Hand-over note: disk drive for server storage

I came back from a server builder whose customers run databases. They wait on random reads, so they want a very fast 3.5-inch hard disk drive with a SAS connection: 300 GB, 15,000 rpm, mean seek under 4 ms, 6 Gb/s. They plan on 2,000,000 a year.

The drive is screwed into a hot-swap carrier and pushed onto a backplane that gives 12 V and 5 V. It must follow SFF-8301: 101.6 mm wide within 0.25, at most 147 long and 26.1 high. Holes are 6-32 UNC. Three in each side sit 6.35 mm above the underside, at 28.5, 70.1 and 130.1 mm from the connector end. Four in the bottom are 95.25 apart, at 41.28 and 85.73 mm. The plug is SFF-8482, placed to SFF-8323.

The cover, its gasket and its screws are a separate project. Leave them a flat lip with threads, and 1.2 mm of height above the tallest part. Without cover the drive should weigh under 600 g.

It runs day and night for five years, with perhaps 50 stops a year. Fans blow 1.5 m/s along it, at 5 to 55 °C. Typical power must stay under 15 W. The inside air has to stay clean all that time. If the supply fails, the heads must park unaided, and a parked drive must take a 250 g shock in transport.

Heads and media that we can buy in this quantity hold up to 200 Gbit of user data per square inch.

This is a premium drive. Buyers pay for speed and reliability, though at this volume every piece still gets a cost review.

We have clean-room assembly, machining, presses, moulding, grinding, plating and painting, and electronics assembly. Outside we use die casters, extruders, forgers, sintering and etching houses, spring makers, rubber and foam converters, and the usual suppliers of drive components.

The designer's answer:

**How much disk, and how large**

Capacity and power settle the disks together. Air drag at a fixed speed grows with roughly the fifth power of diameter, so a 95 mm platter, which the width would just take, costs (95/70)^5 = 4.6 times the drag of a 70 mm one. That doesn't fit 15 W. Going the other way, I keep the data between 19.7 mm radius and about 2 mm inside the rim. A 70 mm platter then gives π(33.1² − 19.7²) = 2,220 mm², or 3.45 square inches a side. Four sides need 2,400 Gbit / 13.8 = 174 Gbit per square inch, under the 200 on offer. With 65 mm platters it is 225, and with one 70 mm platter 348, so both fail. A third platter brings two more heads and more mass for nothing. I take two platters of 70 x 25 x 1.27 mm.

They sit 2.4 mm apart: an arm of 0.8 with 0.8 on each side. The clamp's rim presses platter, spacer ring and platter onto the hub's flange, and friction alone holds them. Platters and ring weigh 25 g, so a 250 g shock pushes sideways with 61 N. Six M2 screws at 150 N each give 900 N, and at a friction of 0.15 one face alone holds 135 N. A wire ring with a gap, sprung into a groove of the clamp, trims the balance after the stack has been spun.

**Moving the heads**

A linear carriage would be pushed along its own track by a shock: 10 g at 250 g is 25 N on the latch. A rotary arm can be balanced about its pivot, so I choose that. The pivot lies 41.1 mm from the spindle and the heads 31 mm from the pivot. A swing of 28° carries them from 18.2 to 33.1 mm radius.

The coil is flat, 2.4 mm thick, and runs between two sector magnets of 3.8 mm with 0.6 mm of air on each side. Two 2.5 mm mild steel yokes close the flux. That makes 16.2 mm in all, from 7.3 to 23.5 mm above the underside, which fits between the floor at 7.0 mm and the cover. I estimate 49 N mm an ampere on average and an inertia of 1,860 g mm². At 2.5 A that gives 65,900 rad/s². A third of the swing, 0.163 rad, takes 2√(0.163/65,900) = 3.1 ms, before back voltage and settling. At 75 °C the coil has about 5.6 ohm instead of 4.6, draws 2.1 A and takes 3.4 ms.

The magnets pull the yokes together with about 0.8² x 446e-6 / (2 x 4πe-7) = 114 N, taking 0.8 T in the gap. The top yoke therefore stands on two bent legs, and a moulded post carries its free corner. Two hardened pins locate it on the lower yoke. They also carry rubber sleeves as end stops, so they do two jobs.

The arm block is aluminium with three like arms; the middle one carries two heads. Under the arms it stays solid, and this nose balances the coil. Each head hangs on a stamped spring leaf that presses it toward its platter with about 25 mN, and tilts on a gimbal foil.

**Where the heads rest**

A ramp at the rim would keep the sliders off the disks. It takes about 2 mm of the outer tracks and gives back the inner landing zone, which puts the density at 194, with almost no margin. I land the heads on the inner zone instead. With some 250 stops in a life the wear stays open: it needs a start-stop test, and platters with a textured landing zone. When power fails, the spindle works as a generator. The two platters alone store ½ x 16e-6 x 1,571² = 20 J, far more than one swing of the arm takes. At the inner stop a 4 mm magnet catches a steel pin in the arm's tail, with an estimated 14 N mm. If the arm is balanced within 0.1 g mm, a 250 g shock gives only 0.25 N mm.

**Air and dirt**

The rim runs at 55 m/s. A close shroud leaves 0.7 to 0.9 mm round the platters, and a separator plate between the platters has 0.6 mm on each face. The platters pump air through two electret filters, one in a channel of the base and one in a moulded housing that also holds desiccant. The signals leave through a window in the floor, sealed by a foam gasket squeezed from 2 to 1.3 mm.

**The base and what it costs to make**

Machining the base from plate is out at two million a year. I die-cast it in A380, with one parting line at 12.5 mm height, drafts of 1.5 to 2° on the main walls and cores under the heavy places. Seats, bores, threads and the corner pads are cut, and the casting is painted with its seats masked. The motor's bore and the pivot and yoke seats should share a set-up, because the heads follow that geometry; the motor's flange seat faces down and needs a second one.

The other families follow from volume too. Separator, yokes, flex guide and suspension parts come off presses, so each starts as one sheet thickness. The arm block is a sawn extrusion, since its outline is nearly the same along the pivot, and saws slit the arms. Frame, bracket, filter housing and coil holder are moulded, with draft on the tall walls and no side cores; the holder is moulded directly round coil and block. Clamp and spacer are turned, and lapped where they press on the platters.

I buy motor, pivot cartridge, platters, heads, magnets, coil, flex cable, feed-through, filters, pins, plug and screws. The two sector magnets are an H grade. 12.92 W over 0.042 m² at 15 W/m²K lifts the case about 20 K, so it reaches 75 °C on a 55 °C inlet.

The circuit board hangs under the base on six layers, for the 100 ohm pairs. A thermal pad takes the controller's heat into the casting; I estimate a 25 K rise there.

**Order of assembly**

The motor is glued in from below. Lower platter, ring, separator, upper platter and clamp follow, and the stack is balanced. The lower yoke goes in with magnet and latch. The head stack, built aside, drops beside the platters and swings in between them. After the pivot screw come gasket, feed-through and bracket, then the top yoke, led by its pins, then housing and filters. Foam sheet, pad and board close the underside.

**Check against the brief**

- Outline: length and height met. 101.6 x 146.2 mm at the parting line, under 147. The clamp is the tallest part at 24.6 mm, which leaves 1.5 mm of the 26.1 for the cover. The caster must still confirm the width within 0.25.
- Mounting holes and plug: met. They stand at the standard's positions: side holes 6.35 mm up, bottom holes 95.25 mm apart.
- Cover: met. Flat lip at 22.5 mm with seven M3 threads.
- 300 GB within 200 Gbit per square inch: met. It is 174 with tracks right up to the outer stop, and 183 if the last 0.5 mm before the stop stays free.
- 15,000 rpm: the bought motor is rated for it at 6 W; the stack's drag is still to be calculated.
- Mean seek under 4 ms: to be tested. 3.4 ms hot, without back voltage and settling, which I must add first.
- 6 Gb/s: to be tested on the board.
- Power under 15 W: 12.92 W budgeted, to be measured.
- Mass under 600 g: about 520 g estimated, to be weighed.
- 5 to 55 °C at 1.5 m/s: to be tested, once suppliers confirm their parts for a 75 °C case.
- Clean air, and five years with 50 stops a year: to be tested. The base has no breather, so the cover needs a filtered one.
- Parking without supply: enough energy by calculation, to be tested.
- 250 g shock: platters and latch hold by calculation, the whole drive is to be tested. Whether the heads lift must be worked out: about 8 mg each takes 20 of their 25 mN, before any ringing.
- Cost: not worked out. Every made piece suits volume tools.

Some things worry me. The top yoke's legs may vary 0.16 mm at each end, so the 0.6 mm over the coil can shrink to 0.28; they must be coined and gauged. The yokes carry a lot of flux where the poles meet, and torque falls toward both ends of the swing, so the torque figure needs a measurement. With 0.8 T in the gap they would see 2.2 T, more than mild steel carries, so I must calculate the field and perhaps thicken them. The gimbal foil is stamped from 0.05 mm strip, where etched 0.025 foil would be softer; its 0.1 mm struts make up for part of that. The head supplier must approve it, or I have it etched.

design.py (build123d, millimetres) builds the pieces and their assembly, and ends with product, the parts list, where each made piece names the folder of its shop programs. Its other words: bodies: what moves as one, the first standing still; joins: how the copies of a body hold; joints: a tree, each at 0 in the pose drawn; stops: copies that meet at the end of a range; springs: their two ends; cables: drawn only; order: each copy with the way it comes from, and how far; show: about six seconds of the product at work; stands: false if it is held, hung or bolted down; mounted: what a wall, door or bench holds; part_of: the larger machine; yearly: how many are made in a year; spec: the ratings, loads, sizes and flows of such a product; turn: leaves its place by turning; tools: tool points with their payload; tolerances: datums, sizes and fits that matter, by piece. Part 1 of 2:

FILE: design.py
"""Pieces are drawn lying down: x across the drive, y along it from the connector end, z up from its underside."""
from math import asin, copysign, cos, degrees, radians, sin, tan

from build123d import *


def polar(r, angle, about=(0, 0)):
    return (about[0] + r * cos(radians(angle)), about[1] + r * sin(radians(angle)))


def both_sides(corners, middle=0):
    """The corners of one half and their mirror image, about the line y = middle."""
    return [(x, middle + y, r) for x, y, r in corners] + [(x, middle - y, r) for x, y, r in reversed(corners) if y]


CUT = Mode.SUBTRACT

# Form factor, SFF-8301
WIDTH, LENGTH = 101.6, 146.2
SIDE = WIDTH / 2
SIDE_HOLE_Z, SIDE_HOLE_YS = 6.35, (28.5, 70.1, 130.1)
BOTTOM_HOLES = [(s * 95.25 / 2, y) for s in (-1, 1) for y in (41.28, 85.73)]
UNC6, M3, M25, M2 = (3.5, 0.794), (3, 0.5), (2.5, 0.45), (2, 0.4)  # diameter, pitch

# Disk stack
SPINDLE = (0, 101.2)
PLATTER_D, PLATTER_BORE, PLATTER_T, PLATTER_TOP = 70, 25, 1.27, 22
SPACER_D, SPACER_T, SPACER_BORE, SPACER_EDGE = 31, 2.4, 25.04, 0.2
PLATTER_ZS = [PLATTER_TOP - 2 * PLATTER_T - SPACER_T, PLATTER_TOP - PLATTER_T]  # two platters
HUB_D, HUB_TOP, HUB_NOSE_D, SHAFT_D = 24.96, 22, 11.2, 4.2
MOTOR_BORE, MOTOR_FLANGE_D, MOTOR_SEAT, MOTOR_RING = 33, 38, 4.9, 9
MOTOR_PADS = (0, 76.5)
CLAMP_D, CLAMP_BORE, CLAMP_T, CLAMP_FACE, CLAMP_RELIEF = 31, 11.3, 2.6, 2.3, 0.4
CLAMP_FOOT_R, CLAMP_EDGE, CLAMP_HOLE_D = 13, 0.3, 2.2
CLAMP_GROOVE = (13.6, 14.6, 1.7)  # inner radius, outer radius, floor
CLAMP_PCR, CLAMP_TURN, CLAMP_SEAT_D, CLAMP_SEAT = 10.4, 7, 5, 1.4
CLAMP_SLOT_R, CLAMP_SLOT = 9.4, (3, 2)
CLAMP_ARC_R, CLAMP_ARC_SPAN, CLAMP_ARC_W, CLAMP_MARK = 12.4, 30, 1, 0.3
CLAMP_NOTCH_R, CLAMP_NOTCH_ANGLE = 6.6, 45
RING_WIRE, RING_GAP = 0.8, 6  # the balance ring's gap is cut wider, to 50 degrees for 0.7 g mm, and turned to the stack's heavy side
RING_R = CLAMP_GROOVE[1] - RING_WIRE / 2 + 0.04  # it presses on the groove's outer wall
SEPARATOR_T, SEPARATOR_RS, SEPARATOR_SPAN = 1.2, (19, 35), (-40, 232)
EAR_R, EAR_W, EAR_ANGLES = 37.8, 6, (-34, 45, 135, 225)
EARS = [polar(EAR_R, a, SPINDLE) for a in EAR_ANGLES]
LEDGE = PLATTER_ZS[0] + PLATTER_T + (SPACER_T - SEPARATOR_T) / 2

# Actuator; the arm's own x runs from the pivot to the heads
PIVOT, ARM_ANGLE, SWING = (-3.3, 60.2), 50, (-17, 11)
PIVOT_D, PIVOT_SEAT, PIVOT_TOP, PIVOT_SCREW_Z = 9.5, 11, 22.7, 21.4
PIVOT_FOOT_D, PIVOT_RIM, PIVOT_FLANGE = 8, 0.6, (10.6, 0.5)  # the foot stands in a bored rim, and the block on the sleeve's flange
BLOCK_Z, BLOCK_TOP, ARM_T, ARM_GAP = 12.4, 24, 0.8, 0.8  # three like arms
TIP_X, TIP_STEP = 16.5, 0.15
NOSE_X, NOSE_Z, NOSE_SLIT = 6.4, 7.6, 1  # under the arms the block is left solid, and balances the coil
SLOT_H = PLATTER_T + 2 * ARM_GAP
SLOT_ZS = [z - ARM_GAP for z in PLATTER_ZS]
ARM_TOP, NOSE_TOP = SLOT_ZS[1] + SLOT_H + ARM_T, SLOT_ZS[0] - ARM_T - NOSE_SLIT
SLOT_D, SLOT_ROOT, SLOT_SPAN = 63, 5.6, (15, 65)
BLOCK_BACK, FLEX_FACE, FLEX_ANGLE = -5.9, 6.1, 15
BLOCK = [(4, -5.24, 0.5), (5.9, -6.7, 0.5), (7.4, -3.5, 0.5), (15, -3.7, 1), (17.5, -2.7, 1), (23.4, -2.7, 1), (23.4, 2.7, 1), (17.5, 2.9, 1), (2.8, 5.6, 2), (BLOCK_BACK, 7.5, 1), (BLOCK_BACK, -7.9, 0.4)]
COIL_Y = 0.9  # fork and coil lie off the arm's axis, and balance the flex guide
FORK = both_sides([(BLOCK_BACK, 5.3, 0), (-14, 10.6, 0.5), (-14, 7.6, 0.4), (-12.6, 7.8, 0.4), (-8.6, 4.8, 0.6)], COIL_Y)
KEY_AT, KEY_D, KEY_T = (-17.6, COIL_Y), 20, 0.8  # a sawn groove inside the fork, which the coil holder fills
ARM_WINDOW = ((9.2, 3.6), (13.8, 2.6))  # x and diameter of its two ends
BLOCK_HOLES, BLOCK_HOLE_D, BLOCK_HOLE_DEPTH = [(5.5, -3.1), (-4.2, -5.7)], 1.6, 5
COIL_Z, COIL_T, AIR_GAP = 14.2, 2.4, 0.6
COIL = both_sides([(-9.8, 4.8, 3), (-27.2, 11.4, 4), (-30.3, 0, 25)], COIL_Y)
COIL_W, COIL_EDGE = 2.8, 0.5  # the outer layers are wound narrower, so that the holder laps both edges
HOLDER = both_sides([(-7, 5.6, 0), (-14, 9.8, 0), (-27.9, 12.8, 5), (-31.5, 0, 25)], COIL_Y)
KEY_Z = COIL_Z + (COIL_T - KEY_T) / 2
STOPS, STOP_PIN, BUMPER_D, STOP_Z = [(34, 199), (36.5, 241.5)], (2.5, 16), 4, 7.2  # radius and angle about the pivot
STOP_SEAT_D, STOP_FIT_D, STOP_EYE_D = 2.49, 2.55, 2.8  # a pin is pressed into the top yoke, and slides into the lower yoke and the latch frame
BUMPER_WALL, BUMPER_H = 0.85, 8
TAIL_ANGLES = [a + s * degrees(asin(BUMPER_D / 2 / r)) - ARM_ANGLE - end for (r, a), s, end in zip(STOPS, (1, -1), SWING)]
TAIL_ROOT, TAIL_RS = 30, (35, 37.8)
GUSSETS, GUSSET_BLEND = ((31.2, -9), (32, 12)), 1.5  # they spread a crash into the holder's rim: radius on each flank, and degrees along the rim
TAIL_FLANKS = [[(*polar(TAIL_ROOT, a + spread), 0), (*polar(knee, a), GUSSET_BLEND), (*polar(r, a), 0.5)] for r, a, (knee, spread) in zip(TAIL_RS, TAIL_ANGLES, GUSSETS)]
TAIL = TAIL_FLANKS[0] + TAIL_FLANKS[1][::-1]
STRIKER_R, STRIKER, LATCH, LATCH_GAP = 33, (2, 4), (4, 3), 0.3
LATCH_LEAD = 3.1  # degrees past the inner stop, so that the magnet draws the tail onto it with about 14 N mm
STRIKER_AT = polar(STRIKER_R, sum(TAIL_ANGLES) / 2)
STOP_PLACES = [polar(r, a, PIVOT) for r, a in STOPS]
LATCH_AT = polar(STRIKER_R, sum(TAIL_ANGLES) / 2 + ARM_ANGLE + SWING[1] + LATCH_LEAD, PIVOT)

# Suspensions; x runs from the swage hole to the head, and the platter lies toward -z
SWAGE_X, SWAGE_D, SWAGE_W, SWAGE_T, SWAGE_COLLAR = 20, 2.2, 4.8, 0.2, 0.35
SWAGE_PLAY = 0.04  # of the collar in the arm, until a ball widens it
BEAM_T, BEAM_BEND_X, BEAM_BEND_R, HEAD_X = 0.05, 4.1, 6, 11
BEAM_FREE = 4.9  # degrees that the hinge is bent further than it sits: 25 mN on the slider
BLADE = [(5.3, 1.75), (12, 0.4)]  # its edge
BEAM = both_sides([(-2.3, 2.2, 0.4), (4.9, 2.2, 0.1), (4.9, BLADE[0][1], 0.1), (*BLADE[0], 0), (*BLADE[1], 0.3)])
BEAM_WINDOW, BEAM_SLOT_X, BEAM_SLOT = (1.2, 2.2), 7.3, (1.3, 0.5)
RAIL_LENGTH, RAIL_R, RAIL_ANGLE, RAIL_LEG = 6.2, 0.3, 80, 0.1
SLIDER, LOAD_DIMPLE = (1.25, 1, 0.3), (0.2, 0.06)  # the slider pitches and rolls on the dimple: its radius and height
FLEXURE_T, FLEXURE = 0.05, both_sides([(6, 0.85, 0.3), (12.2, 0.85, 0.3)])  # the thinnest strip that is stamped, with struts 0.1 wide: 2 uN m a degree
FLEXURE_WINDOW = both_sides([(8.2, 0.75, 0.1), (11.9, 0.75, 0.1), (11.9, 0.45, 0.1), (10.4, 0.45, 0.1)])  # between two struts and round the tongue
STRUT_BEND_X, TONGUE_BEND_X, FLEXURE_BEND_R = 8.6, 11.7, 1  # the struts dip to clear the dimple, and the tongue is bent back level
BEAM_ANGLE = degrees(asin((ARM_GAP - SWAGE_T - BEAM_T - LOAD_DIMPLE[1] - FLEXURE_T - SLIDER[2]) / (HEAD_X - BEAM_BEND_X)))
STRUT_ANGLE = degrees(asin((LOAD_DIMPLE[1] - (TONGUE_BEND_X - HEAD_X) * sin(radians(BEAM_ANGLE))) / (TONGUE_BEND_X - STRUT_BEND_X)))
TONGUE_ANGLE = STRUT_ANGLE + BEAM_ANGLE

# Magnets and yokes
MAGNET_T, MAGNET_RS, MAGNET_SPAN = 3.8, (14.5, 29), (184, 265)  # the poles meet under the coil's middle at mid-stroke
YOKE_T, YOKE_BEND_R = 2.5, 1.5
YOKE_SEAT = COIL_Z - AIR_GAP - MAGNET_T - YOKE_T
YOKE_Z = COIL_Z + COIL_T + AIR_GAP + MAGNET_T
YOKE_LEG = YOKE_Z - YOKE_SEAT - YOKE_T
LEG_TOLERANCE = 0.16  # plus or minus, at each end of the coined legs, which set the gap over the coil
YOKE_LEFT, YOKE_FOOT, BEND_X, BEND_Y = -39.7, 22.8, 3.7, 65.5
LEG_X_END, LEG_Y_END, LEG_NOTCH = 44.7, -18.3, (7, 1.6)  # the notches clear the shroud and a screw: their width, and how far under the plate
FOOT_LENGTH, FOOT_SPOT, FOOT_HOLE_D = 4.4, 0.6, 2.2  # each leg ends in a foot that is screwed to the lower yoke
TOP_YOKE = [(YOKE_LEFT, BEND_Y, 0), (YOKE_LEFT, 39.5, 4), (-30.5, YOKE_FOOT, 5), (BEND_X, YOKE_FOOT, 0), (BEND_X, LEG_X_END, 0), (1.7, 46.4, 2), (-8.8, 46.6, 3.5),
            (-10.3, 52.8, 2), (-16, 55, 4.5), (-16.2, 62.5, 3), (LEG_Y_END, BEND_Y, 0)]
LOWER_YOKE = [(-41.3, 70, 1.5), (-41.3, 38.5, 4), (-30.5, 20.1, 5), (8.7, 20.1, 1.5), (8.7, 46.5, 1.5), (-8, 47.5, 4), (-16, 55.5, 5), (-16, 63.5, 2), (-24.5, 70, 2)]
FOOT_SCREWS, ACCESS_D = [(-28.9, 63.7), (2.6, 38)], 3.6  # screw and driver pass through the top plate
YOKE_SCREWS, YOKE_BOLT_D = [(-36, 56), (3.4, 25.4)], 2.9  # they hold the lower yoke on the base
YOKE_SEATS = [*YOKE_SCREWS, (-14, 22), (-19, 53)]
YOKE_RECESS_W, YOKE_RECESS, YOKE_RECESS_WAYS = 10.5, 0.8, (90, 0)
YOKE_HOLES, YOKE_HOLE_D, YOKE_CHAMFER = [(-20.4, 63.7), YOKE_SCREWS[1]], 2.6, 0.25
YOKE_MOUTHS = [(FOOT_SCREWS, ACCESS_D, YOKE_T - YOKE_RECESS), (YOKE_HOLES, YOKE_HOLE_D, YOKE_T), (STOP_PLACES, STOP_SEAT_D, YOKE_T)]  # places, diameter, height
YOKE_PEGS, YOKE_PEG_D, YOKE_PEG_H = [(-35.2, 61), (-0.3, 30.7)], 2.8, 0.7

# Latch frame, between the yokes
FRAME = [(-41.4, 66.5, 0.6), (-41.4, 39.3, 4), (-30.6, 20.3, 5), (7.5, 20.3, 0.6), (7.5, 22.2, 0.6), (-29.5, 22.2, 3.2), (-39.9, 40.1, 2.2), (-39.9, 66.5, 0.6)]
FRAME_RIBS, FRAME_RIB, FRAME_LUG_T, FRAME_EYE_D = (-22, -10.5, -1.5, 4), (4.5, 2.4), 3, 6
FRAME_POST, FRAME_POST_SIZE = (-32.4, 29), (4, 1.6)  # the top yoke's third foot

# Flex cable, its guide and bracket
GUIDE_T, GUIDE_R, GUIDE_LEGS, GUIDE_TURN, GUIDE_ZS, GUIDE_START = 0.4, 0.7, (10.5, 3.2), 155, (14, 23.5), 1.8
FLEX_T, FLEX_ZS, FLEX_RUNS, FLEX_LOOP_R, FLEX_LOOP, FLEX_TAIL_W = 0.1, (14.5, 23), (9.7, 12), 6.7, 155, 4
FEED, FEED_WINDOW, FEED_FLANGE = (28, 38), (7, 16), (13, 22)
GASKET_T, GASKET_SQUEEZE, FEED_TOP = 2, 0.7, 10.1  # closed-cell foam
BRACKET_Z, BRACKET_T = FEED_TOP + FLEX_T, 1.8
BRACKET_SCREWS, BRACKET_PEG, PEG_D, PEG_H = [(22.5, 19.5), (31, 53.5)], (31.5, 60.5), 2.4, 2.5
BRACKET_RIBS, BRACKET_RIB, BRACKET_RIB_H = [(26, 37.2), (30.5, 37.2)], (1.2, 24.6), 2.4  # over the gasket
BRACKET = [(12, 22, 2), (19, 22, 0.8), (19.5, 16.6, 2.4), (33, 16.6, 2), (40, 33, 3), (38.5, 66, 3), (25, 62, 3), (22, 45, 2), (16, 42.5, 1)]

# Filter housing and filters
HOUSING_Z, HOUSING_TOP, HOUSING_WALL, HOUSING_DRAFT = BRACKET_Z + BRACKET_T, 23, 1.2, 0.8
HOUSING = [(11.9, 21.8, 2), (32, 21.8, 2), (40.4, 36, 4), (38.2, 56, 4), (37.3, 68.6, 0.6), (18, 61.2, 0.5), (22.4, 56.5, 5), (22.4, 45, 7), (16, 34.4, 1), (11.9, 33.9, 1.8)]
HOUSING_NOSE = [(12, 59.4, 1), (20, 58.8, 0), (21.5, 62.4, 0), (16.6, 61.8, 0), (15.2, 63.8, 0.5), (12, 62.7, 0.8)]
HOUSING_POST = [(29.6, 73.8, 0.4), (32.6, 70.9, 0.4), (36.2, 75.8, 0.6), (31.3, 75.8, 0.6)]
HOUSING_SILL = [(14, 61, 0), (36.6, 67.6, 0), (34.4, 74, 0), (30.6, 74.2, 0), (23, 67.4, 0), (14, 62.9, 0)]
HOUSING_FINGERS = [[(37.5, 55.2, 0), (40.9, 55.4, 0.5), (40.9, 56.8, 0.5), (37.5, 56.8, 0)],
                   [(37.2, 61.8, 0), (40.2, 62.2, 1.2), (41.4, 66.2, 0.5), (39.9, 66.4, 0.5), (39.2, 63.4, 0.3), (37.2, 63.3, 0)]]
WELL, WELL_SIZE, WELL_R = (16.3, 25.9), (2.9, 3.6), 1.6  # centre, half diagonals, corner radius
ARC_FILTER_R, ARC_FILTER_T, ARC_FILTER_SPAN, ARC_FILTER_TOP = 41.6, 1.5, (-70.5, -40.3), 23.3
SKIRT_RS, SKIRT_SPAN, SKIRT_Z = (41.7, 43.1), (-69, -42), 7.3  # shuts the way under the curved filter
FILTER_X, FILTER_YS, FILTER_T, FILTER_TOP = -35, (120.8, 140), 2.5, 23.5
DESICCANT, DESICCANT_AT = (9, 20, 7), (30.5, 39)

# Base
UNDER, FLOOR, PARTING, LIP = 4.6, 7, 12.5, 22.5
OUTER_DRAFT, DRAFT, STOCK, SPOT_FACE = 1.5, 2, 0.3, 10
SHROUD_R = 35.9
BAY = [(-35, 11, 13), (35, 11, 13), (47.5, 33.5, 12), (47.5, 69.5, 18), (29, 90.5, 2), (-5, 129.5, 2), (-26, 136.8, 12), (-39, 136.8, 8), (-45.5, 126, 12), (-41.3, 90.5, 6), (-47.6, 78, 6), (-47.6, 33.5, 12)]
ISLAND = [(-35.9, 78.4, 1), (-29, 80.5, 0.6), (-25, 101, 0.6), (-28, 121.5, 0.6), (-32.2, 125.8, 0.7), (-38.7, 124, 1.6), (-37.9, 100, 20)]
LEDGES = [[(-33.2, 71, 1.5), (-23, 71, 2), (-11.8, 64.8, 0.8), (-10, 70, 0.8), (-28, 84, 0.8), (-33.2, 82, 0.8)],
          [(-33, 124.6, 0.8), (-27, 119.5, 0.8), (-21.5, 127.5, 0.8), (-26.6, 132.4, 2.5)],
          [(26, 78.8, 0.8), (31.5, 76.6, 2.5), (38.5, 81.5, 0.8), (31, 88, 0.8)]]
EAR_POCKET = [(19, 126.8, 1), (27.7, 116.5, 1), (36, 124.8, 2.5), (25.3, 134, 2.5)]
LEDGE_HOLES = [(30.2, 124.4), (-30.6, 74.5)]
STEP_Y, STEP_Z = 15.5, 12.5
FILTER_SLOTS = [(FILTER_X, 123.4), (FILTER_X, 137.4)]
FILTER_SLOT, FILTER_SEAT = (2.4, 6.4), 9.5
FILTER_SILL = (FILTER_X, 130.5, 3.4, 16, 0.8)  # shuts the channel under the filter
COVER_HOLES = [(-47.3, 19.5), (47.3, 19.5), (0, 4.5), (-47.3, 92), (41.3, 90.7), (-43.3, 139.5), (26, 139.5)]
CORNER_PAD, CORNER_PAD_Z = (7, 8.5), 21.6
SCALLOP_YS, END_NOTCH, NOTCH_DEPTH = (14.8, 132.3), (29.5, 44, 1.4), 3
PITS, PIT_D, PIT_DEPTH = [(-40.6, 8.5), (42, 136)], 3, 2
PANELS, PANEL, MARKS, MARK_D, MARK_DEPTH = [(-19, 5.3), (19, 5.3)], (12.5, 5), [(-35, 116.8), (-32.8, 82.8)], 3.6, 0.2
SIDE_FIELD = [(32, 23, 0), (32, PARTING, 0), (34.5, 11, 1), (36, 4.5, 1.5), (64, 4.5, 1.5), (65.5, PARTING, 1), (76, PARTING, 1.5), (77.5, 7.5, 1), (114.5, 7.5, 1.5), (116, PARTING, 1), (117.5, PARTING, 0), (117.5, 23, 0)]
SIDE_PAD = (8, 10)
DIMPLES, DIMPLE_D, DIMPLE_DEPTH = [(92.2, 16.5), (86.2, 7.8), (77.3, 7), (41.5, 7.6), (9.6, 14.5), (4.6, 13.5)], 3, 0.8  # y, z on the left wall
RAIL_X, RAIL_YS, END_STEPS = 44.4, (19.7, 137), (9.5, 6)
PLUG_BAY = [(55, -5, 0), (55, RAIL_YS[0], 0), (43, RAIL_YS[0], 1.5), (39, 13.3, 1.5), (-39, 13.3, 1.5), (-43, RAIL_YS[0], 1.5), (-55, RAIL_YS[0], 0), (-55, -5, 0)]
CORES = [  # height of the roof, and outline
    (18, [(38.7, 95, 1.5), (47.8, 95, 1.5), (47.8, 125.5, 1.5), (43.8, 126.5, 1.2), (43.8, 134, 1.2), (47.8, 136.5, 1.2), (47.8, 143.2, 1.5), (30, 143.2, 1.5), (30, 133.5, 1.5), (38.6, 126, 2), (34.6, 118.5, 2), (38.2, 109, 8)]),
    (15.8, [(35.6, 87, 1.5), (43.5, 77.5, 1.2), (43.5, 90, 1), (47.8, 90, 1), (47.8, 99, 1), (38.5, 99, 1)]),
    (15.8, [(-47.9, 89.6, 1.2), (-43.6, 89.6, 1.2), (-44, 102, 1.2), (-47.9, 102, 1.2)]),
    (15, [(30.2, 124.6, 1.2), (35.6, 117, 1.2), (41, 122, 1.2), (33, 136, 1.2), (29.8, 134, 1.2)]),
    *[(15, [(s * 40.6, 17.6, 0.8), (s * 48.2, 17.6, 1), (s * 48.2, 23.5, 1), (s * 43.8, 23.5, 1)]) for s in (-1, 1)],
    (15.8, [(-48, 134.4, 1), (-43.5, 134.4, 1), (-38.8, 139, 1), (-38.8, 143.4, 1.2), (-48, 143.4, 1.2)]),
    (18, [(-31, 139.4, 1.3), (-21, 138, 8), (-14, 136.8, 8), (0, 139.6, 8), (11, 138.2, 8), (22, 133, 1.2), (22, 143.4, 1.5), (-31, 143.4, 1.3)]),
    *[(18, [(s * 3.5, 2.8, 1.2), (s * 42, 2.8, 1.2), (s * 42, 15, 0.8), (s * 39, 13.5, 1), (s * 33, 8.5, 6), (s * 3.5, 8.5, 1.2)]) for s in (-1, 1)]]

# Board and plug; the plug is SFF-8482, placed to SFF-8323
BOARD_T, BOARD_TOP, FOAM_T = 1.6, 3.9, 0.5
FOAM = (-12, 45, 63, 54, 2)  # centre, size and corner radius; it insulates, and doesn't press on the board
CONTROLLER, GAP_PAD = (-14.7, 35.5), (15, 15, 1)  # the pad leads the controller's heat into the base
BOARD = [(-47.5, 9, 1), (47.5, 9, 1), (47.5, 18.5, 1), (43.7, 18.5, 1), (43.7, 84, 2), (22, 84, 2), (18, 80.5, 2), (-18, 80.5, 2), (-22, 84, 2), (-43.7, 84, 2), (-43.7, 18.5, 1), (-47.5, 18.5, 1)]
PLUG_X, PLUG_W, TONGUE_W, TONGUE_Z, KEY_X = -20.68, 42.73, 33.39, 3.5, 5.08
PLUG_EAR, PLUG_EAR_HOLE, PLUG_EAR_SEAT = [(17.5, 5.4, 0), (21.3, 5.4, 0), (26.8, 10.5, 2), (26.8, 16.2, 2), (21.4, 16.2, 2), (17.5, 10, 0)], (24.1, 13.5), 1.6
PLUG_SCREWS = [(PLUG_X + s * PLUG_EAR_HOLE[0], PLUG_EAR_HOLE[1]) for s in (-1, 1)]  # through the plug's ears and the board
CONTACT_SCREWS = [(28, 23.5), (24.5, 52.5), (-10, 76.5)]  # beside the spring contacts of feed-through and motor
BOARD_SCREWS, BOARD_WINDOW_D = [(44.8, 13.5), (-32.5, 80), (32.5, 80), *CONTACT_SCREWS], 8

# Tapped holes: thread, depth of thread, height of the mouth, places
TOP_TAPS = [(M3, 4.5, LIP, COVER_HOLES), (M2, 4.5, LEDGE, EARS), (M25, 4.3, PIVOT_SEAT, [PIVOT]), (M25, 4.3, YOKE_SEAT, YOKE_SCREWS), (M2, 3.9, BRACKET_Z, [*BRACKET_SCREWS, WELL])]
BOTTOM_TAPS = [(UNC6, 3.8, 0, BOTTOM_HOLES), (M2, 4.1, BOARD_TOP, BOARD_SCREWS), (M2, 4.4, BOARD_TOP, PLUG_SCREWS)]
SIDE_TAP = 3.8


def outline(corners, z=0):
    """A level face at height z through (x, y, corner radius)."""
    face = Face(Wire.make_polygon([(x, y, z) for x, y, _ in corners]))
    for x, y, r in corners:
        if r:
            face = face.fillet_2d(r, [face.vertices().sort_by_distance((x, y, z))[0]])
    return face if face.normal_at().Z > 0 else -face


def inset(corners, by):
    """The same outline, smaller all round."""
    points = [Vector(x, y) for x, y, _ in corners]
    inward = 1 if sum(p.cross(q).Z for p, q in zip(points, points[1:] + points[:1])) > 0 else -1
    moved = []
    for p, q, s, (_, _, r) in zip(points[-1:] + points, points, points[1:] + points[:1], corners):
        a, b = (q - p).normalized(), (s - q).normalized()
        q += Vector(-a.Y - b.Y, a.X + b.X) * (inward * by / (1 + a.dot(b)))
        moved.append((q.X, q.Y, r and max(r - copysign(1, a.cross(b).Z) * inward * by, 0.2)))
    return moved


def drafted(corners, z, to, draft, mode=Mode.ADD):
    """An outline at z, carried to another height with draft: it shrinks, or grows if the draft is negative."""
    return loft([outline(corners, z), outline(inset(corners, abs(to - z) * tan(radians(draft))), to)], ruled=True, mode=mode)


def oblong(x, y, w, h, r):
    return [(x + i * w / 2, y + j * h / 2, r) for i, j in ((-1, -1), (1, -1), (1, 1), (-1, 1))]


def sector(radii, span, r=0):
    """Part of a flat ring, with corners of radius r."""
    mid = sum(span) / 2
    arcs = [Edge.make_three_point_arc(*[polar(radius, a) for a in (span[0], mid, span[1])]) for radius in radii]
    face = Face(Wire([*arcs, *[Edge.make_line(*[polar(radius, a) for radius in radii]) for a in span]]))
    face = face.fillet_2d(r, face.vertices()) if r else face
    return face if face.normal_at().Z > 0 else -face


def boss(places, d, z, root, draft=DRAFT, mode=Mode.ADD):
    """Drafted round bosses whose free end, d across, lies at z."""
    ends = (d / 2 + abs(z - root) * tan(radians(draft)), d / 2)
    with Locations(*[(x, y, (z + root) / 2) for x, y in places]):
        Cone(*(ends if z > root else ends[::-1]), abs(z - root), mode=mode)


def tapped(thread, depth):
    """A blind tapped hole with a chamfered mouth, at each of the current locations."""
    d, pitch = thread
    CounterSinkHole(d / 2, d / 2 + pitch * 0.7, depth, 90)
    Hole(core_drill(thread) / 2, drill_depth(thread, depth))


def core_drill(thread):
    return round((thread[0] - thread[1]) * 20) / 20


def drill_depth(thread, depth):
    return depth + 1.6 * thread[1]


def side_wall(s):
    """The left (-1) or right (1) wall as a plane that faces outward; its x is s times the drive's y."""
    return Plane((s * SIDE, 0, 0), (0, s, 0), (s, 0, 0))


def side_field(s, reach=1):
    """The shallow field that is sunk in a side wall."""
    plane = side_wall(s).offset(-0.3).rotated((0, -s, 0))
    return Solid.extrude(plane * outline([(s * y, z, r) for y, z, r in SIDE_FIELD]), (s * reach, 0, 0))


def base_casting():
    with BuildPart() as casting:
        plan = oblong(0, LENGTH / 2, WIDTH, LENGTH, 1.8)
        drafted(plan, PARTING, LIP, OUTER_DRAFT)
        drafted(plan, PARTING, 0, DRAFT)
        for s in (-1, 1):
            add(side_field(s), mode=CUT)
            for y in SIDE_HOLE_YS:
                drafted(oblong(s * (SIDE - 1.5), y, 3, SIDE_PAD[0], 0), PARTING, PARTING - SIDE_PAD[1], 0.8)

        # underside: the board's bay between two rails, a step at each end, cored walls, bosses
        drafted(oblong(0, LENGTH / 2, 2 * RAIL_X, LENGTH + 10, 0), 0, UNDER, 4, CUT)
        drafted(oblong(0, RAIL_YS[1] + 10, WIDTH + 10, 20, 0), 0, END_STEPS[1], 3, CUT)
        drafted(PLUG_BAY, 0, END_STEPS[0], 3, CUT)
        for roof, core in CORES:
            drafted(inset(core, -0.2), 0, roof, DRAFT, CUT)
        for x, y in (PLUG_SCREWS[0], BOARD_SCREWS[0]):
            drafted(oblong(x, y - 4.2, 4.8, 13.6, 2.2), BOARD_TOP, END_STEPS[0], -DRAFT)
        boss(PLUG_SCREWS[1:], 5.5, BOARD_TOP, END_STEPS[0])
        boss(BOARD_SCREWS[1:], 5.5, BOARD_TOP, UNDER, 10)
        boss(YOKE_SCREWS, 6, 1, UNDER, 3)

        # inside: bay and air channel, the shroud with its ledges, filter slots and seats
        bay = drafted(BAY, LIP, FLOOR, DRAFT, Mode.PRIVATE)
        bay = bay.fillet(1, bay.edges().group_by(Axis.Z)[0])
        add(bay - drafted(oblong(0, 0, WIDTH, 2 * STEP_Y, 0), STEP_Z, UNDER, -4, Mode.PRIVATE), mode=CUT)
        drafted(ISLAND, LIP, FLOOR, -DRAFT)
        for ledge in LEDGES:
            drafted(ledge, LEDGE, FLOOR, -DRAFT)
        drafted(EAR_POCKET, LIP, LEDGE, 4, CUT)
        boss([SPINDLE], 2 * (SHROUD_R - (LIP - FLOOR) * tan(radians(DRAFT))), FLOOR, LIP, DRAFT, CUT)
        drafted(oblong(*FILTER_SILL), FILTER_SEAT, FLOOR, -DRAFT)
        for x, y in FILTER_SLOTS:
            drafted(oblong(x, y, *FILTER_SLOT, 0.8), LIP, FILTER_SEAT, DRAFT, CUT)
        for s in (-1, 1):
            drafted(oblong(s * 46.4, SIDE_HOLE_YS[1], 5.4, 7.5, 2), FLOOR + 3, FLOOR, -4)
        boss([SPINDLE], MOTOR_BORE + 5, MOTOR_RING, FLOOR, 5)
        boss([SPINDLE], MOTOR_BORE - 0.9, UNDER, MOTOR_RING, 3, CUT)
        boss([PIVOT], PIVOT_FOOT_D + 3, PIVOT_SEAT + PIVOT_RIM, FLOOR, 3)
        for seat in YOKE_SEATS:
            boss([seat], 9, YOKE_SEAT + STOCK, FLOOR, 10)
        boss([*BRACKET_SCREWS, WELL], 5, BRACKET_Z, FLOOR, 4)
        boss(CONTACT_SCREWS, 4.5, BRACKET_Z - 0.4, FLOOR, 4)
        drafted(oblong(*FEED, *FEED_WINDOW, 1.5), UNDER, FLOOR, -4, CUT)

        # lip: scallops, notches, locating pits, label panels and ejector marks
        x0, x1, deep = END_NOTCH
        notches = [[(s * 54, y - 7.5, 1), (s * 46.3, y, 3.5), (s * 54, y + 7.5, 1)] for s in (-1, 1) for y in SCALLOP_YS]
        notches += [oblong(s * (x0 + x1) / 2, y, x1 - x0, 2 * deep, 0.6) for s in (-1, 1) for y in (0, LENGTH)]
        for notch in [*notches, oblong(0, -0.5, 12, 2.4, 1)]:
            drafted(notch, LIP, LIP - NOTCH_DEPTH, 4, CUT)
        boss(PITS, PIT_D, LIP - PIT_DEPTH, LIP, 48, CUT)
        for x, y in PANELS:
            drafted(oblong(x, y, *PANEL, 0.6), LIP, LIP - MARK_DEPTH, 10, CUT)
        boss(MARKS, MARK_D, LIP - MARK_DEPTH, LIP, 10, CUT)
    return casting.part


def corner_pads():
    """The inner edge of each corner pad, from the end wall to the side wall."""
    return [[(s * (SIDE - CORNER_PAD[0]), y), (s * SIDE, y + way * CORNER_PAD[1])] for s in (-1, 1) for y, way in ((0, 1), (LENGTH, -1))]


def make_base():
    with BuildPart() as base:
        add(base_casting())
        for a, b in corner_pads():
            extrude(outline([(*a, 0), (*b, 0), (b[0], a[1], 0)], CORNER_PAD_Z), 1, mode=CUT)
        with Locations((*PIVOT, PIVOT_SEAT + PIVOT_RIM)):
            Hole(PIVOT_FOOT_D / 2, PIVOT_RIM)
        with Locations(*[(x, y, YOKE_SEAT) for x, y in YOKE_SEATS]):
            Cylinder(SPOT_FACE / 2, STOCK, align=(Align.CENTER, Align.CENTER, Align.MIN), mode=CUT)
        with Locations(Plane((*SPINDLE, UNDER), z_dir=(0, 0, -1))):
            CounterBoreHole(MOTOR_BORE / 2, MOTOR_FLANGE_D / 2 + 0.2, MOTOR_SEAT - UNDER, MOTOR_RING)
        for taps, way in ((TOP_TAPS, 1), (BOTTOM_TAPS, -1)):
            for thread, depth, z, places in taps:
                with Locations(*[Plane((x, y, z), z_dir=(0, 0, way)) for x, y in places]):
                    tapped(thread, depth)
        with Locations(*[(x, y, LEDGE) for x, y in LEDGE_HOLES]):
            CounterSinkHole(0.8, 1.5, 2, 90)
        with Locations(*[side_wall(s) * Pos(s * y, SIDE_HOLE_Z) for s in (-1, 1) for y in SIDE_HOLE_YS]):
            tapped(UNC6, SIDE_TAP)
        with Locations(*[side_wall(-1) * Pos(-y, z) for y, z in DIMPLES]):
            Hole(DIMPLE_D / 2, DIMPLE_DEPTH)
    return base.part


def turned(profile):
    """A solid of revolution about z, through (radius, z)."""
    with BuildPart() as part:
        with BuildSketch(Plane.XZ):
            Polygon(*profile, align=None)
        revolve()
    return part.part


def make_motor_base():
    with BuildPart() as motor:
        flange, register, shaft = MOTOR_FLANGE_D / 2, MOTOR_BORE / 2 - 0.02, SHAFT_D / 2
        add(turned([(0, 2.9), (flange, 2.9), (flange, MOTOR_SEAT), (register, MOTOR_SEAT), (register, MOTOR_RING), (10, MOTOR_RING), (10, 15), (4, 15), (4, 15.45), (shaft, 15.45), (shaft, 23.8), (0, 23.8)]))
        with Locations((0, 0, 23.8)):
            CounterSinkHole(M25[0] / 2, 1.6, 4, 90)
        reach = SPINDLE[1] - MOTOR_PADS[1] + 2
        extrude(outline(oblong(0, -reach / 2, 12, reach, 1), BOARD_TOP), 0.6)  # lead with its four spring contacts
    return motor.part


def make_motor_hub():
    with BuildPart() as hub:
        r, nose, bore, flange = HUB_D / 2, HUB_NOSE_D / 2, SHAFT_D / 2 + 0.03, PLATTER_ZS[0]
        add(turned([(10.4, 9.5), (14, 9.5), (14, 15), (SPACER_D / 2, 15), (SPACER_D / 2, flange), (r, flange), (r, HUB_TOP), (nose, HUB_TOP), (nose, 23.4), (4.6, 23.4), (3, 22.6), (bore, 22.6), (bore, 15.5), (10.4, 15.5)]))
        with Locations((0, 0, HUB_TOP)), PolarLocations(CLAMP_PCR, 6):
            Hole(M2[0] / 2, 4.5)
    return hub.part


def make_platter():
    with BuildPart() as platter:
        with BuildSketch():
            Circle(PLATTER_D / 2)
            Circle(PLATTER_BORE / 2, mode=CUT)
        extrude(amount=PLATTER_T)
        chamfer(platter.edges().filter_by(GeomType.CIRCLE), 0.15)
    return platter.part


def make_spacer():
    with BuildPart() as spacer:
        with BuildSketch():
            Circle(SPACER_D / 2)
            Circle(SPACER_BORE / 2, mode=CUT)
        extrude(amount=SPACER_T)
        chamfer(spacer.edges().filter_by(GeomType.CIRCLE).group_by(SortBy.RADIUS)[0], SPACER_EDGE)
    return spacer.part


def make_clamp():
    with BuildPart() as clamp:
        r, bore, (g0, g1, floor), e = CLAMP_D / 2, CLAMP_BORE / 2, CLAMP_GROOVE, CLAMP_EDGE
        with BuildSketch(Plane.XZ):
            Polygon((bore, CLAMP_RELIEF), (CLAMP_FOOT_R - CLAMP_RELIEF, CLAMP_RELIEF), (CLAMP_FOOT_R, 0), (r - e, 0), (r, e), (r, CLAMP_T - e), (r - e, CLAMP_T),
                    (g1, CLAMP_T), (g1, floor), (g0, floor), (g0, CLAMP_FACE), (bore + e, CLAMP_FACE), (bore, CLAMP_FACE - e), align=None)
        revolve()
        with Locations((0, 0, CLAMP_FACE)), PolarLocations(CLAMP_PCR, 6):
            CounterBoreHole(CLAMP_HOLE_D / 2, CLAMP_SEAT_D / 2, CLAMP_FACE - CLAMP_SEAT)
        with BuildSketch():
            with PolarLocations(CLAMP_SLOT_R, 6, 30):
                SlotOverall(*CLAMP_SLOT)
        extrude(amount=CLAMP_T, mode=CUT)
        with BuildSketch(Plane.XY.offset(CLAMP_FACE)):  # seats for weights, should a stack need balancing, and the index mark
            with PolarLocations(0, 6, 30):
                SlotArc(Edge.make_circle(CLAMP_ARC_R, start_angle=-CLAMP_ARC_SPAN / 2, end_angle=CLAMP_ARC_SPAN / 2), CLAMP_ARC_W)
            SlotArc(Edge.make_line(polar(bore - 1, CLAMP_NOTCH_ANGLE), polar(CLAMP_NOTCH_R, CLAMP_NOTCH_ANGLE)), CLAMP_ARC_W)
        extrude(amount=-CLAMP_MARK, mode=CUT)
    return clamp.part


def make_balance_ring():
    with BuildPart() as ring:
        with BuildSketch(Plane.XZ):
            with Locations((RING_R, 0)):
                Circle(RING_WIRE / 2)
        revolve(revolution_arc=360 - RING_GAP)
    return ring.part


def make_separator():
    with BuildPart() as separator:
        with BuildSketch():
            add(sector(SEPARATOR_RS, SEPARATOR_SPAN))
            for a in EAR_ANGLES:
                with Locations(Rot(0, 0, a) * Pos(EAR_R - 3, 0)):
                    SlotCenterToCenter(6, EAR_W)
            with Locations(*[polar(EAR_R, a) for a in EAR_ANGLES]):
                Circle(1.1, mode=CUT)
        extrude(amount=SEPARATOR_T)
    return separator.part


def block_section():
    """The extruded outline of the arm block: body, arms and fork."""
    with BuildSketch() as section:
        add([outline(BLOCK), outline(FORK)])
    return section.face()


def fork():
    with BuildPart() as prongs:
        extrude(outline(FORK, COIL_Z), COIL_T)
        with Locations((*KEY_AT, KEY_Z + KEY_T / 2)):
            Cylinder(KEY_D / 2, KEY_T, mode=CUT)
    return prongs.part


def make_arm_block():
    with BuildPart() as block:
        extrude(outline(BLOCK, NOSE_Z), BLOCK_TOP - NOSE_Z)
        with Locations((NOSE_X, 0, BLOCK_Z)):  # seat for the pivot's flange
            Box(20, 20, 10, align=(Align.MAX, Align.CENTER, Align.MAX), mode=CUT)
        with Locations((TIP_X, 0, ARM_TOP - TIP_STEP)):
            Box(10, 10, 1, align=(Align.MIN, Align.CENTER, Align.MIN), mode=CUT)
        add(fork())
        for heights, wide in (((*SLOT_ZS, ARM_TOP), SLOT_H), ((NOSE_TOP,), NOSE_SLIT)):  # room for the platters, and the slit under the lowest arm
            with BuildSketch(*[Plane.XY.offset(z) for z in heights]):
                SlotArc(Edge.make_circle(SLOT_ROOT + SLOT_D / 2, start_angle=SLOT_SPAN[0], end_angle=SLOT_SPAN[1]), SLOT_D)
            extrude(amount=wide, mode=CUT)
        with BuildSketch(Plane.XY.offset(NOSE_TOP)):
            for x, d in ARM_WINDOW:
                with Locations((x, 0)):
                    Circle(d / 2)
            (x0, d0), (x1, d1) = ARM_WINDOW
            Polygon((x0, -d0 / 2), (x1, -d1 / 2), (x1, d1 / 2), (x0, d0 / 2), align=None)
        extrude(amount=BLOCK_TOP, mode=CUT)
        Hole(PIVOT_D / 2)
        with Locations((SWAGE_X, 0)):
            Hole(SWAGE_D / 2)
        with Locations(*[(x, y, BLOCK_TOP) for x, y in BLOCK_HOLES]):
            Hole(BLOCK_HOLE_D / 2, BLOCK_HOLE_DEPTH)
    return block.part


def make_pivot_shaft():
    top, foot, shoulder = PIVOT_TOP, PIVOT_FOOT_D / 2 - 0.015, BLOCK_Z - PIVOT_FLANGE[1] - 0.1
    return turned([(1.35, PIVOT_SEAT), (foot - 0.1, PIVOT_SEAT), (foot, PIVOT_SEAT + 0.1), (foot, shoulder), (2.5, shoulder), (2.5, top - 1.5), (4.1, top - 1.5), (4.1, top), (2.3, top), (2.3, PIVOT_SCREW_Z), (1.35, PIVOT_SCREW_Z)])


def make_pivot_sleeve():
    r, flange, under = PIVOT_D / 2 - 0.015, PIVOT_FLANGE[0] / 2, BLOCK_Z - PIVOT_FLANGE[1]
    return turned([(2.53, under), (flange, under), (flange, BLOCK_Z), (r, BLOCK_Z), (r, PIVOT_TOP - 0.3), (4.25, PIVOT_TOP - 0.3), (4.25, PIVOT_TOP - 1.55), (2.53, PIVOT_TOP - 1.55)])


def swage_blank():
    return outline(oblong(0, 0, SWAGE_W, SWAGE_W, 0.5))


def make_swage_plate():
    with BuildPart() as plate:
        d = SWAGE_D - SWAGE_PLAY
        extrude(swage_blank(), -SWAGE_T)
        with BuildSketch():
            Circle(d / 2)
        extrude(amount=SWAGE_COLLAR)
        Hole((d - SWAGE_T) / 2)
    return plate.part


def beam_blank():
    with BuildSketch() as blank:
        add(outline(BEAM))
        Circle(SWAGE_D / 2, mode=CUT)
        with Locations((BEAM_BEND_X, 0)):
            RectangleRounded(*BEAM_WINDOW, 0.3, mode=CUT)
        with Locations((BEAM_SLOT_X, 0)):
            SlotOverall(*BEAM_SLOT, mode=CUT)
    return blank.face()


def bent(foil, thickness, x, angle, radius):
    """A foil that lies under z = 0, bent across at x: toward -z if the angle is positive."""
    middle = radius + thickness / 2
    half = radians(abs(angle)) * middle / 2
    axis = Axis((x - half, 0, -thickness / 2 - copysign(middle, angle)), (0, copysign(1, angle), 0))
    with BuildPart() as part:
        add(foil)
        split(bisect_by=Plane.YZ.offset(x - half), keep=Keep.BOTTOM)
        revolve(part.faces().group_by(Axis.X)[-1], axis, abs(angle))
        add((Pos(-2 * half, 0) * split(foil, Plane.YZ.offset(x + half), mode=Mode.PRIVATE)).rotate(axis, abs(angle)))
    return part.part

def blade_edge():
    """A plane square to the blade's edge where its rail starts: x points outward, z along the edge."""
    along = (Vector(BLADE[1]) - Vector(BLADE[0])).normalized()
    return Plane(BLADE[0], (-along.Y, along.X, 0), along)


def make_load_beam():
    with BuildPart() as rail:
        with BuildSketch(blade_edge()):
            with BuildLine():
                curl = JernArc((0, -BEAM_T / 2), (1, 0), RAIL_R + BEAM_T / 2, RAIL_ANGLE)
                PolarLine(curl @ 1, RAIL_LEG, RAIL_ANGLE)
            trace(line_width=BEAM_T)
        extrude(amount=RAIL_LENGTH)
    with BuildPart() as beam:
        extrude(beam_blank(), -BEAM_T)
        add(rail)
        mirror(rail.part, Plane.XZ)
        radius, high = LOAD_DIMPLE
        with Locations((HEAD_X, 0, radius - BEAM_T - high)):
            Sphere(radius, arc_size2=-degrees(asin(1 - (high + BEAM_T / 2) / radius)), align=None)
            Sphere(radius - BEAM_T, mode=CUT)
    return bent(beam.part, BEAM_T, BEAM_BEND_X, BEAM_ANGLE, BEAM_BEND_R)


def flexure_blank():
    with BuildSketch() as blank:
        add(outline(FLEXURE))
        add(outline(FLEXURE_WINDOW), mode=CUT)
        with Locations((BEAM_SLOT_X, 0)):
            SlotOverall(*BEAM_SLOT, mode=CUT)
    return blank.face()


def make_flexure():
    with BuildPart() as foil:
        extrude(flexure_blank(), -FLEXURE_T)
        with Locations((TONGUE_BEND_X + 0.05, 0)):
            tongue = foil.part & Box(2, 1.2, 1, align=(Align.MAX, Align.CENTER, Align.CENTER), mode=Mode.PRIVATE)
        add(tongue, mode=CUT)
        about = Rot(0, 0, 180)
        add(about * bent(about * tongue, FLEXURE_T, -TONGUE_BEND_X, TONGUE_ANGLE, FLEXURE_BEND_R))
    return bent(foil.part, FLEXURE_T, STRUT_BEND_X, STRUT_ANGLE, FLEXURE_BEND_R)


def make_slider():
    with BuildPart() as slider:
        Box(*SLIDER, align=(Align.CENTER, Align.CENTER, Align.MAX))
    return slider.part


def coil_form():
    """The coil with its middle filled."""
    with BuildPart() as form:
        extrude(outline(COIL, COIL_Z), COIL_T)
        chamfer(form.edges().filter_by(Axis.Z, reverse=True), COIL_EDGE)
    return form.part


def make_coil():
    with BuildPart() as coil:
        add(coil_form())
        with BuildSketch():
            add(outline(COIL))
            offset(amount=-COIL_W)
        extrude(amount=BLOCK_TOP, mode=CUT)
    return coil.part


def make_coil_holder():
    with BuildPart() as holder:
        with BuildSketch(Plane.XY.offset(COIL_Z)):
            add([outline(HOLDER), outline(TAIL)])
            with Locations(STRIKER_AT):
                Circle(STRIKER[0] / 2 + 0.03, mode=CUT)
        extrude(amount=COIL_T)
        add([coil_form(), fork()], mode=CUT)
    return holder.part


def make_magnet():
    with BuildPart() as magnet:
        extrude(sector(MAGNET_RS, MAGNET_SPAN, 1.5), MAGNET_T)
    return magnet.part


def make_top_yoke():
    with BuildPart() as yoke:
        extrude(outline(TOP_YOKE), YOKE_T)
        legs = ((Plane((BEND_X, LEG_X_END, 0), (1, 0, 0), (0, -1, 0)), LEG_X_END - YOKE_FOOT), (Plane((YOKE_LEFT, BEND_Y, 0), (0, 1, 0), (1, 0, 0)), LEG_Y_END - YOKE_LEFT))
        radii, ankle = (YOKE_BEND_R, YOKE_BEND_R + YOKE_T), YOKE_BEND_R + YOKE_T - YOKE_LEG
        for plane, width in legs:
            with BuildSketch(plane):  # shoulder
                with Locations((0, -YOKE_BEND_R)):
                    add(sector(radii, (0, 90)))
                with Locations((YOKE_BEND_R, -LEG_NOTCH[1])):
                    Rectangle(YOKE_T, LEG_NOTCH[1] - YOKE_BEND_R, align=Align.MIN)
            extrude(amount=width)
            with BuildSketch(plane):  # leg and foot
                with Locations((YOKE_BEND_R, ankle)):
                    Rectangle(YOKE_T, -ankle - LEG_NOTCH[1], align=Align.MIN)
                with Locations((0, ankle)):
                    add(sector(radii, (-90, 0)))
                with Locations((-FOOT_LENGTH, -YOKE_LEG)):
                    Rectangle(FOOT_LENGTH, YOKE_T, align=Align.MIN)
            extrude(amount=width - LEG_NOTCH[0])
        with BuildSketch(Plane.XY.offset(YOKE_T)):
            for place, turn in zip(FOOT_SCREWS, YOKE_RECESS_WAYS):
                SlotCenterPoint(polar(5, turn, place), place, YOKE_RECESS_W)
        extrude(amount=-YOKE_RECESS, mode=CUT)
        for places, d, z in YOKE_MOUTHS:
            with Locations(*[(x, y, z) for x, y in places]):
                CounterSinkHole(d / 2, d / 2 + YOKE_CHAMFER, z + 1, 90)
        with Locations(*FOOT_SCREWS):
            CounterBoreHole(FOOT_HOLE_D / 2, ACCESS_D / 2, YOKE_LEG - YOKE_T + FOOT_SPOT)
        with BuildSketch(Plane.XY.offset(YOKE_T), mode=Mode.PRIVATE) as pegs:  # half-sheared pegs beside the magnet's ends
            with Locations(*YOKE_PEGS):
                Circle(YOKE_PEG_D / 2)
        extrude(pegs.sketch, -YOKE_PEG_H, mode=CUT)
        extrude(pegs.sketch_local, -YOKE_PEG_H)
    return yoke.part


def make_lower_yoke():
    with BuildPart() as yoke:
        extrude(outline(LOWER_YOKE), YOKE_T)
        for places, d in ((YOKE_SCREWS, YOKE_BOLT_D), (FOOT_SCREWS, M2[0])):
            with Locations(*places):
                Hole(d / 2)
        with Locations(*[(x, y, YOKE_T) for x, y in STOP_PLACES]):
            CounterSinkHole(STOP_FIT_D / 2, STOP_FIT_D / 2 + YOKE_CHAMFER, counter_sink_angle=90)
    return yoke.part


def make_latch_frame():
    with BuildPart() as frame:
        top = YOKE_LEG - 0.1
        drafted(FRAME, 0, top, 0.6)
        for x in FRAME_RIBS:
            drafted(oblong(x, FRAME[2][1], *FRAME_RIB, 0.5), 0, top - 2, 0.6)
        drafted(oblong(*FRAME_POST, *FRAME_POST_SIZE, 0.5), 0, YOKE_LEG, 0.6)
        with BuildSketch():  # eyes for the stop pins, and the magnet's seat
            for (x, y), (u, v) in zip((*STOP_PLACES, LATCH_AT), ((-2.5, 0), (0, -4.5), (0, -8.5))):
                with Locations((x + u / 2, y + v / 2)):
                    SlotCenterToCenter(abs(u + v), FRAME_EYE_D, rotation=90 if v else 0)
        extrude(amount=FRAME_LUG_T)
        with Locations(*STOP_PLACES):
            Hole(STOP_EYE_D / 2, FRAME_LUG_T)
        with Locations(LATCH_AT):
            Hole(LATCH[0] / 2 + 0.03, FRAME_LUG_T)
    return frame.part


def make_bumper():
    with BuildPart() as bumper:
        with BuildSketch():
            Circle(BUMPER_D / 2)
            Circle(BUMPER_D / 2 - BUMPER_WALL, mode=CUT)
        extrude(amount=BUMPER_H)
    return bumper.part


def make_dowel(d, length):
    with BuildPart() as dowel:
        Cylinder(d / 2, length, align=(Align.CENTER, Align.CENTER, Align.MIN))
        chamfer(dowel.edges().filter_by(GeomType.CIRCLE), 0.2)
    return dowel.part


def hairpin(depth, run):
    """The line that lies depth off the block's side, turns round in the guide's hook and runs on; x lies along that side."""
    with BuildLine() as line:
        leg = Line((GUIDE_START, -depth), (GUIDE_START - GUIDE_LEGS[0], -depth))
        hook = JernArc(leg @ 1, leg % 1, GUIDE_T + GUIDE_R - depth, GUIDE_TURN)
        PolarLine(hook @ 1, run, direction=hook % 1)
    return line.wire()


def make_flex_guide():
    with BuildPart() as guide:
        with BuildSketch(Plane.XY.offset(GUIDE_ZS[0])):
            trace(hairpin(GUIDE_T / 2, GUIDE_LEGS[1]).edges(), GUIDE_T)
        extrude(amount=GUIDE_ZS[1] - GUIDE_ZS[0], dir=(0, 0, 1))
    return guide.part


ON_ARM = Pos(*PIVOT) * Rot(0, 0, ARM_ANGLE)
ON_BLOCK_SIDE = ON_ARM * Rot(0, 0, FLEX_ANGLE) * Pos(0, -FLEX_FACE)


def flex_line():
    start = ON_BLOCK_SIDE * hairpin(GUIDE_T + FLEX_T / 2, FLEX_RUNS[0])
    with BuildLine() as line:
        add(start)
        loop = JernArc(start @ 1, start % 1, FLEX_LOOP_R, -FLEX_LOOP)
        PolarLine(loop @ 1, FLEX_RUNS[1], direction=loop % 1)
    return line.wire()


FLEX_END = Plane(flex_line() @ 1, flex_line() % 1, (0, 0, 1)).location  # x along the cable, y toward the bracket's post


def make_flex_cable():
    with BuildPart() as flex:
        with BuildSketch(Plane.XY.offset(FLEX_ZS[0])):
            trace(flex_line().edges(), FLEX_T)
        extrude(amount=FLEX_ZS[1] - FLEX_ZS[0], dir=(0, 0, 1))
        with Locations(FLEX_END * Pos(-FLEX_TAIL_W, -FLEX_T / 2, FEED_TOP)):  # tail to the feed-through
            Box(FLEX_TAIL_W, FLEX_T, FLEX_ZS[0] - FEED_TOP, align=Align.MIN)
            Box(FLEX_TAIL_W, 18, FLEX_T, align=Align.MIN)
        extrude(outline(oblong(*FEED, *FEED_FLANGE, 2), FEED_TOP), FLEX_T)
        with Locations(ON_BLOCK_SIDE * Pos(-0.7, -GUIDE_T - FLEX_T, sum(FLEX_ZS) / 2)):  # preamplifier
            Box(3, 0.5, 4, align=(Align.CENTER, Align.MAX, Align.CENTER))
    return flex.part


def make_feed_through():
    with BuildPart() as feed:
        extrude(outline(oblong(0, 0, *FEED_FLANGE, 2), FEED_TOP), FLOOR + GASKET_T - GASKET_SQUEEZE - FEED_TOP)
        extrude(outline(oblong(0, 0, FEED_WINDOW[0] - 0.8, FEED_WINDOW[1] - 0.8, 1.2), BOARD_TOP), FEED_TOP - BOARD_TOP)
    return feed.part


def make_gasket():
    with BuildPart() as gasket:
        with BuildSketch():
            RectangleRounded(FEED_FLANGE[0] + 0.4, FEED_FLANGE[1] + 0.4, 2.2)
            RectangleRounded(*FEED_WINDOW, 1.5, mode=CUT)
        extrude(amount=GASKET_T)
    return gasket.part


def make_bracket():
    with BuildPart() as bracket:
        edge = [(FLEX_END * Pos(x, FLEX_T / 2)).position for x in (-FLEX_TAIL_W - 1, 3)]
        extrude(outline(BRACKET + [(p.X, p.Y, 0) for p in edge], BRACKET_Z), BRACKET_T)
        post = oblong(-FLEX_TAIL_W / 2, FLEX_T / 2 + 0.9, FLEX_TAIL_W + 0.6, 1.8, 0.4)
        add(FLEX_END * drafted(post, HOUSING_Z, FLEX_ZS[1], 0.6, Mode.PRIVATE))
        for x, y in BRACKET_RIBS:
            drafted(oblong(x, y, *BRACKET_RIB, 0.4), HOUSING_Z, HOUSING_Z + BRACKET_RIB_H, 1)
        boss([BRACKET_PEG], PEG_D - 0.2, HOUSING_Z + PEG_H - 0.5, HOUSING_Z, 1)
        with Locations(*[(x, y, HOUSING_Z) for x, y in (*BRACKET_SCREWS, WELL)]):
            Hole(1.2, BRACKET_T)
    return bracket.part


def make_housing():
    with BuildPart() as housing:
        roof, sill = HOUSING_TOP - HOUSING_WALL, HOUSING_Z + HOUSING_WALL
        for corners in (HOUSING, HOUSING_NOSE, HOUSING_POST, *HOUSING_FINGERS):
            drafted(corners, HOUSING_TOP, HOUSING_Z, -HOUSING_DRAFT)
        drafted(HOUSING_SILL, sill, HOUSING_Z, -HOUSING_DRAFT)
        drafted(inset(HOUSING, HOUSING_WALL), roof, HOUSING_Z, -HOUSING_DRAFT, CUT)
        boss([BRACKET_PEG], PEG_D + 2, HOUSING_Z, roof, HOUSING_DRAFT)
        boss([BRACKET_PEG], PEG_D - 0.2, roof, HOUSING_Z, HOUSING_DRAFT, CUT)
        well = [(*polar(WELL_SIZE[k % 2], 90 * k, WELL), WELL_R) for k in range(4)]
        drafted(inset(well, -HOUSING_WALL), roof, HOUSING_Z, HOUSING_DRAFT)
        drafted(well, HOUSING_TOP, sill, HOUSING_DRAFT, CUT)
        with Locations((*WELL, sill)):
            Hole(1.2, HOUSING_WALL)
        slot = [sector((ARC_FILTER_R - play, ARC_FILTER_R + ARC_FILTER_T + play), (ARC_FILTER_SPAN[0] - play, ARC_FILTER_SPAN[1] + play)) for play in (0.1, -0.1)]
        loft([Pos(*SPINDLE, z) * face for z, face in zip((HOUSING_TOP, sill), slot)], ruled=True, mode=CUT)
        skirt = [sector((SKIRT_RS[0] + less, SKIRT_RS[1] - less), (SKIRT_SPAN[0] + 2 * less, SKIRT_SPAN[1] - 2 * less)) for less in (0, 0.1)]
        loft([Pos(*SPINDLE, z) * face for z, face in zip((HOUSING_Z, SKIRT_Z), skirt)], ruled=True)
    return housing.part


def make_arc_filter():
    with BuildPart() as pad:
        extrude(sector((ARC_FILTER_R, ARC_FILTER_R + ARC_FILTER_T), ARC_FILTER_SPAN), ARC_FILTER_TOP - HOUSING_Z - HOUSING_WALL)
    return pad.part


def make_filter():
    with BuildPart() as pad:
        with BuildSketch():
            RectangleRounded(FILTER_YS[1] - FILTER_YS[0], FILTER_TOP - FILTER_SEAT, 1)
        extrude(amount=FILTER_T)
    return pad.part


def make_desiccant():
    with BuildPart() as pack:
        Box(*DESICCANT, align=(Align.CENTER, Align.CENTER, Align.MAX))
        fillet(pack.edges(), 1.5)
    return pack.part
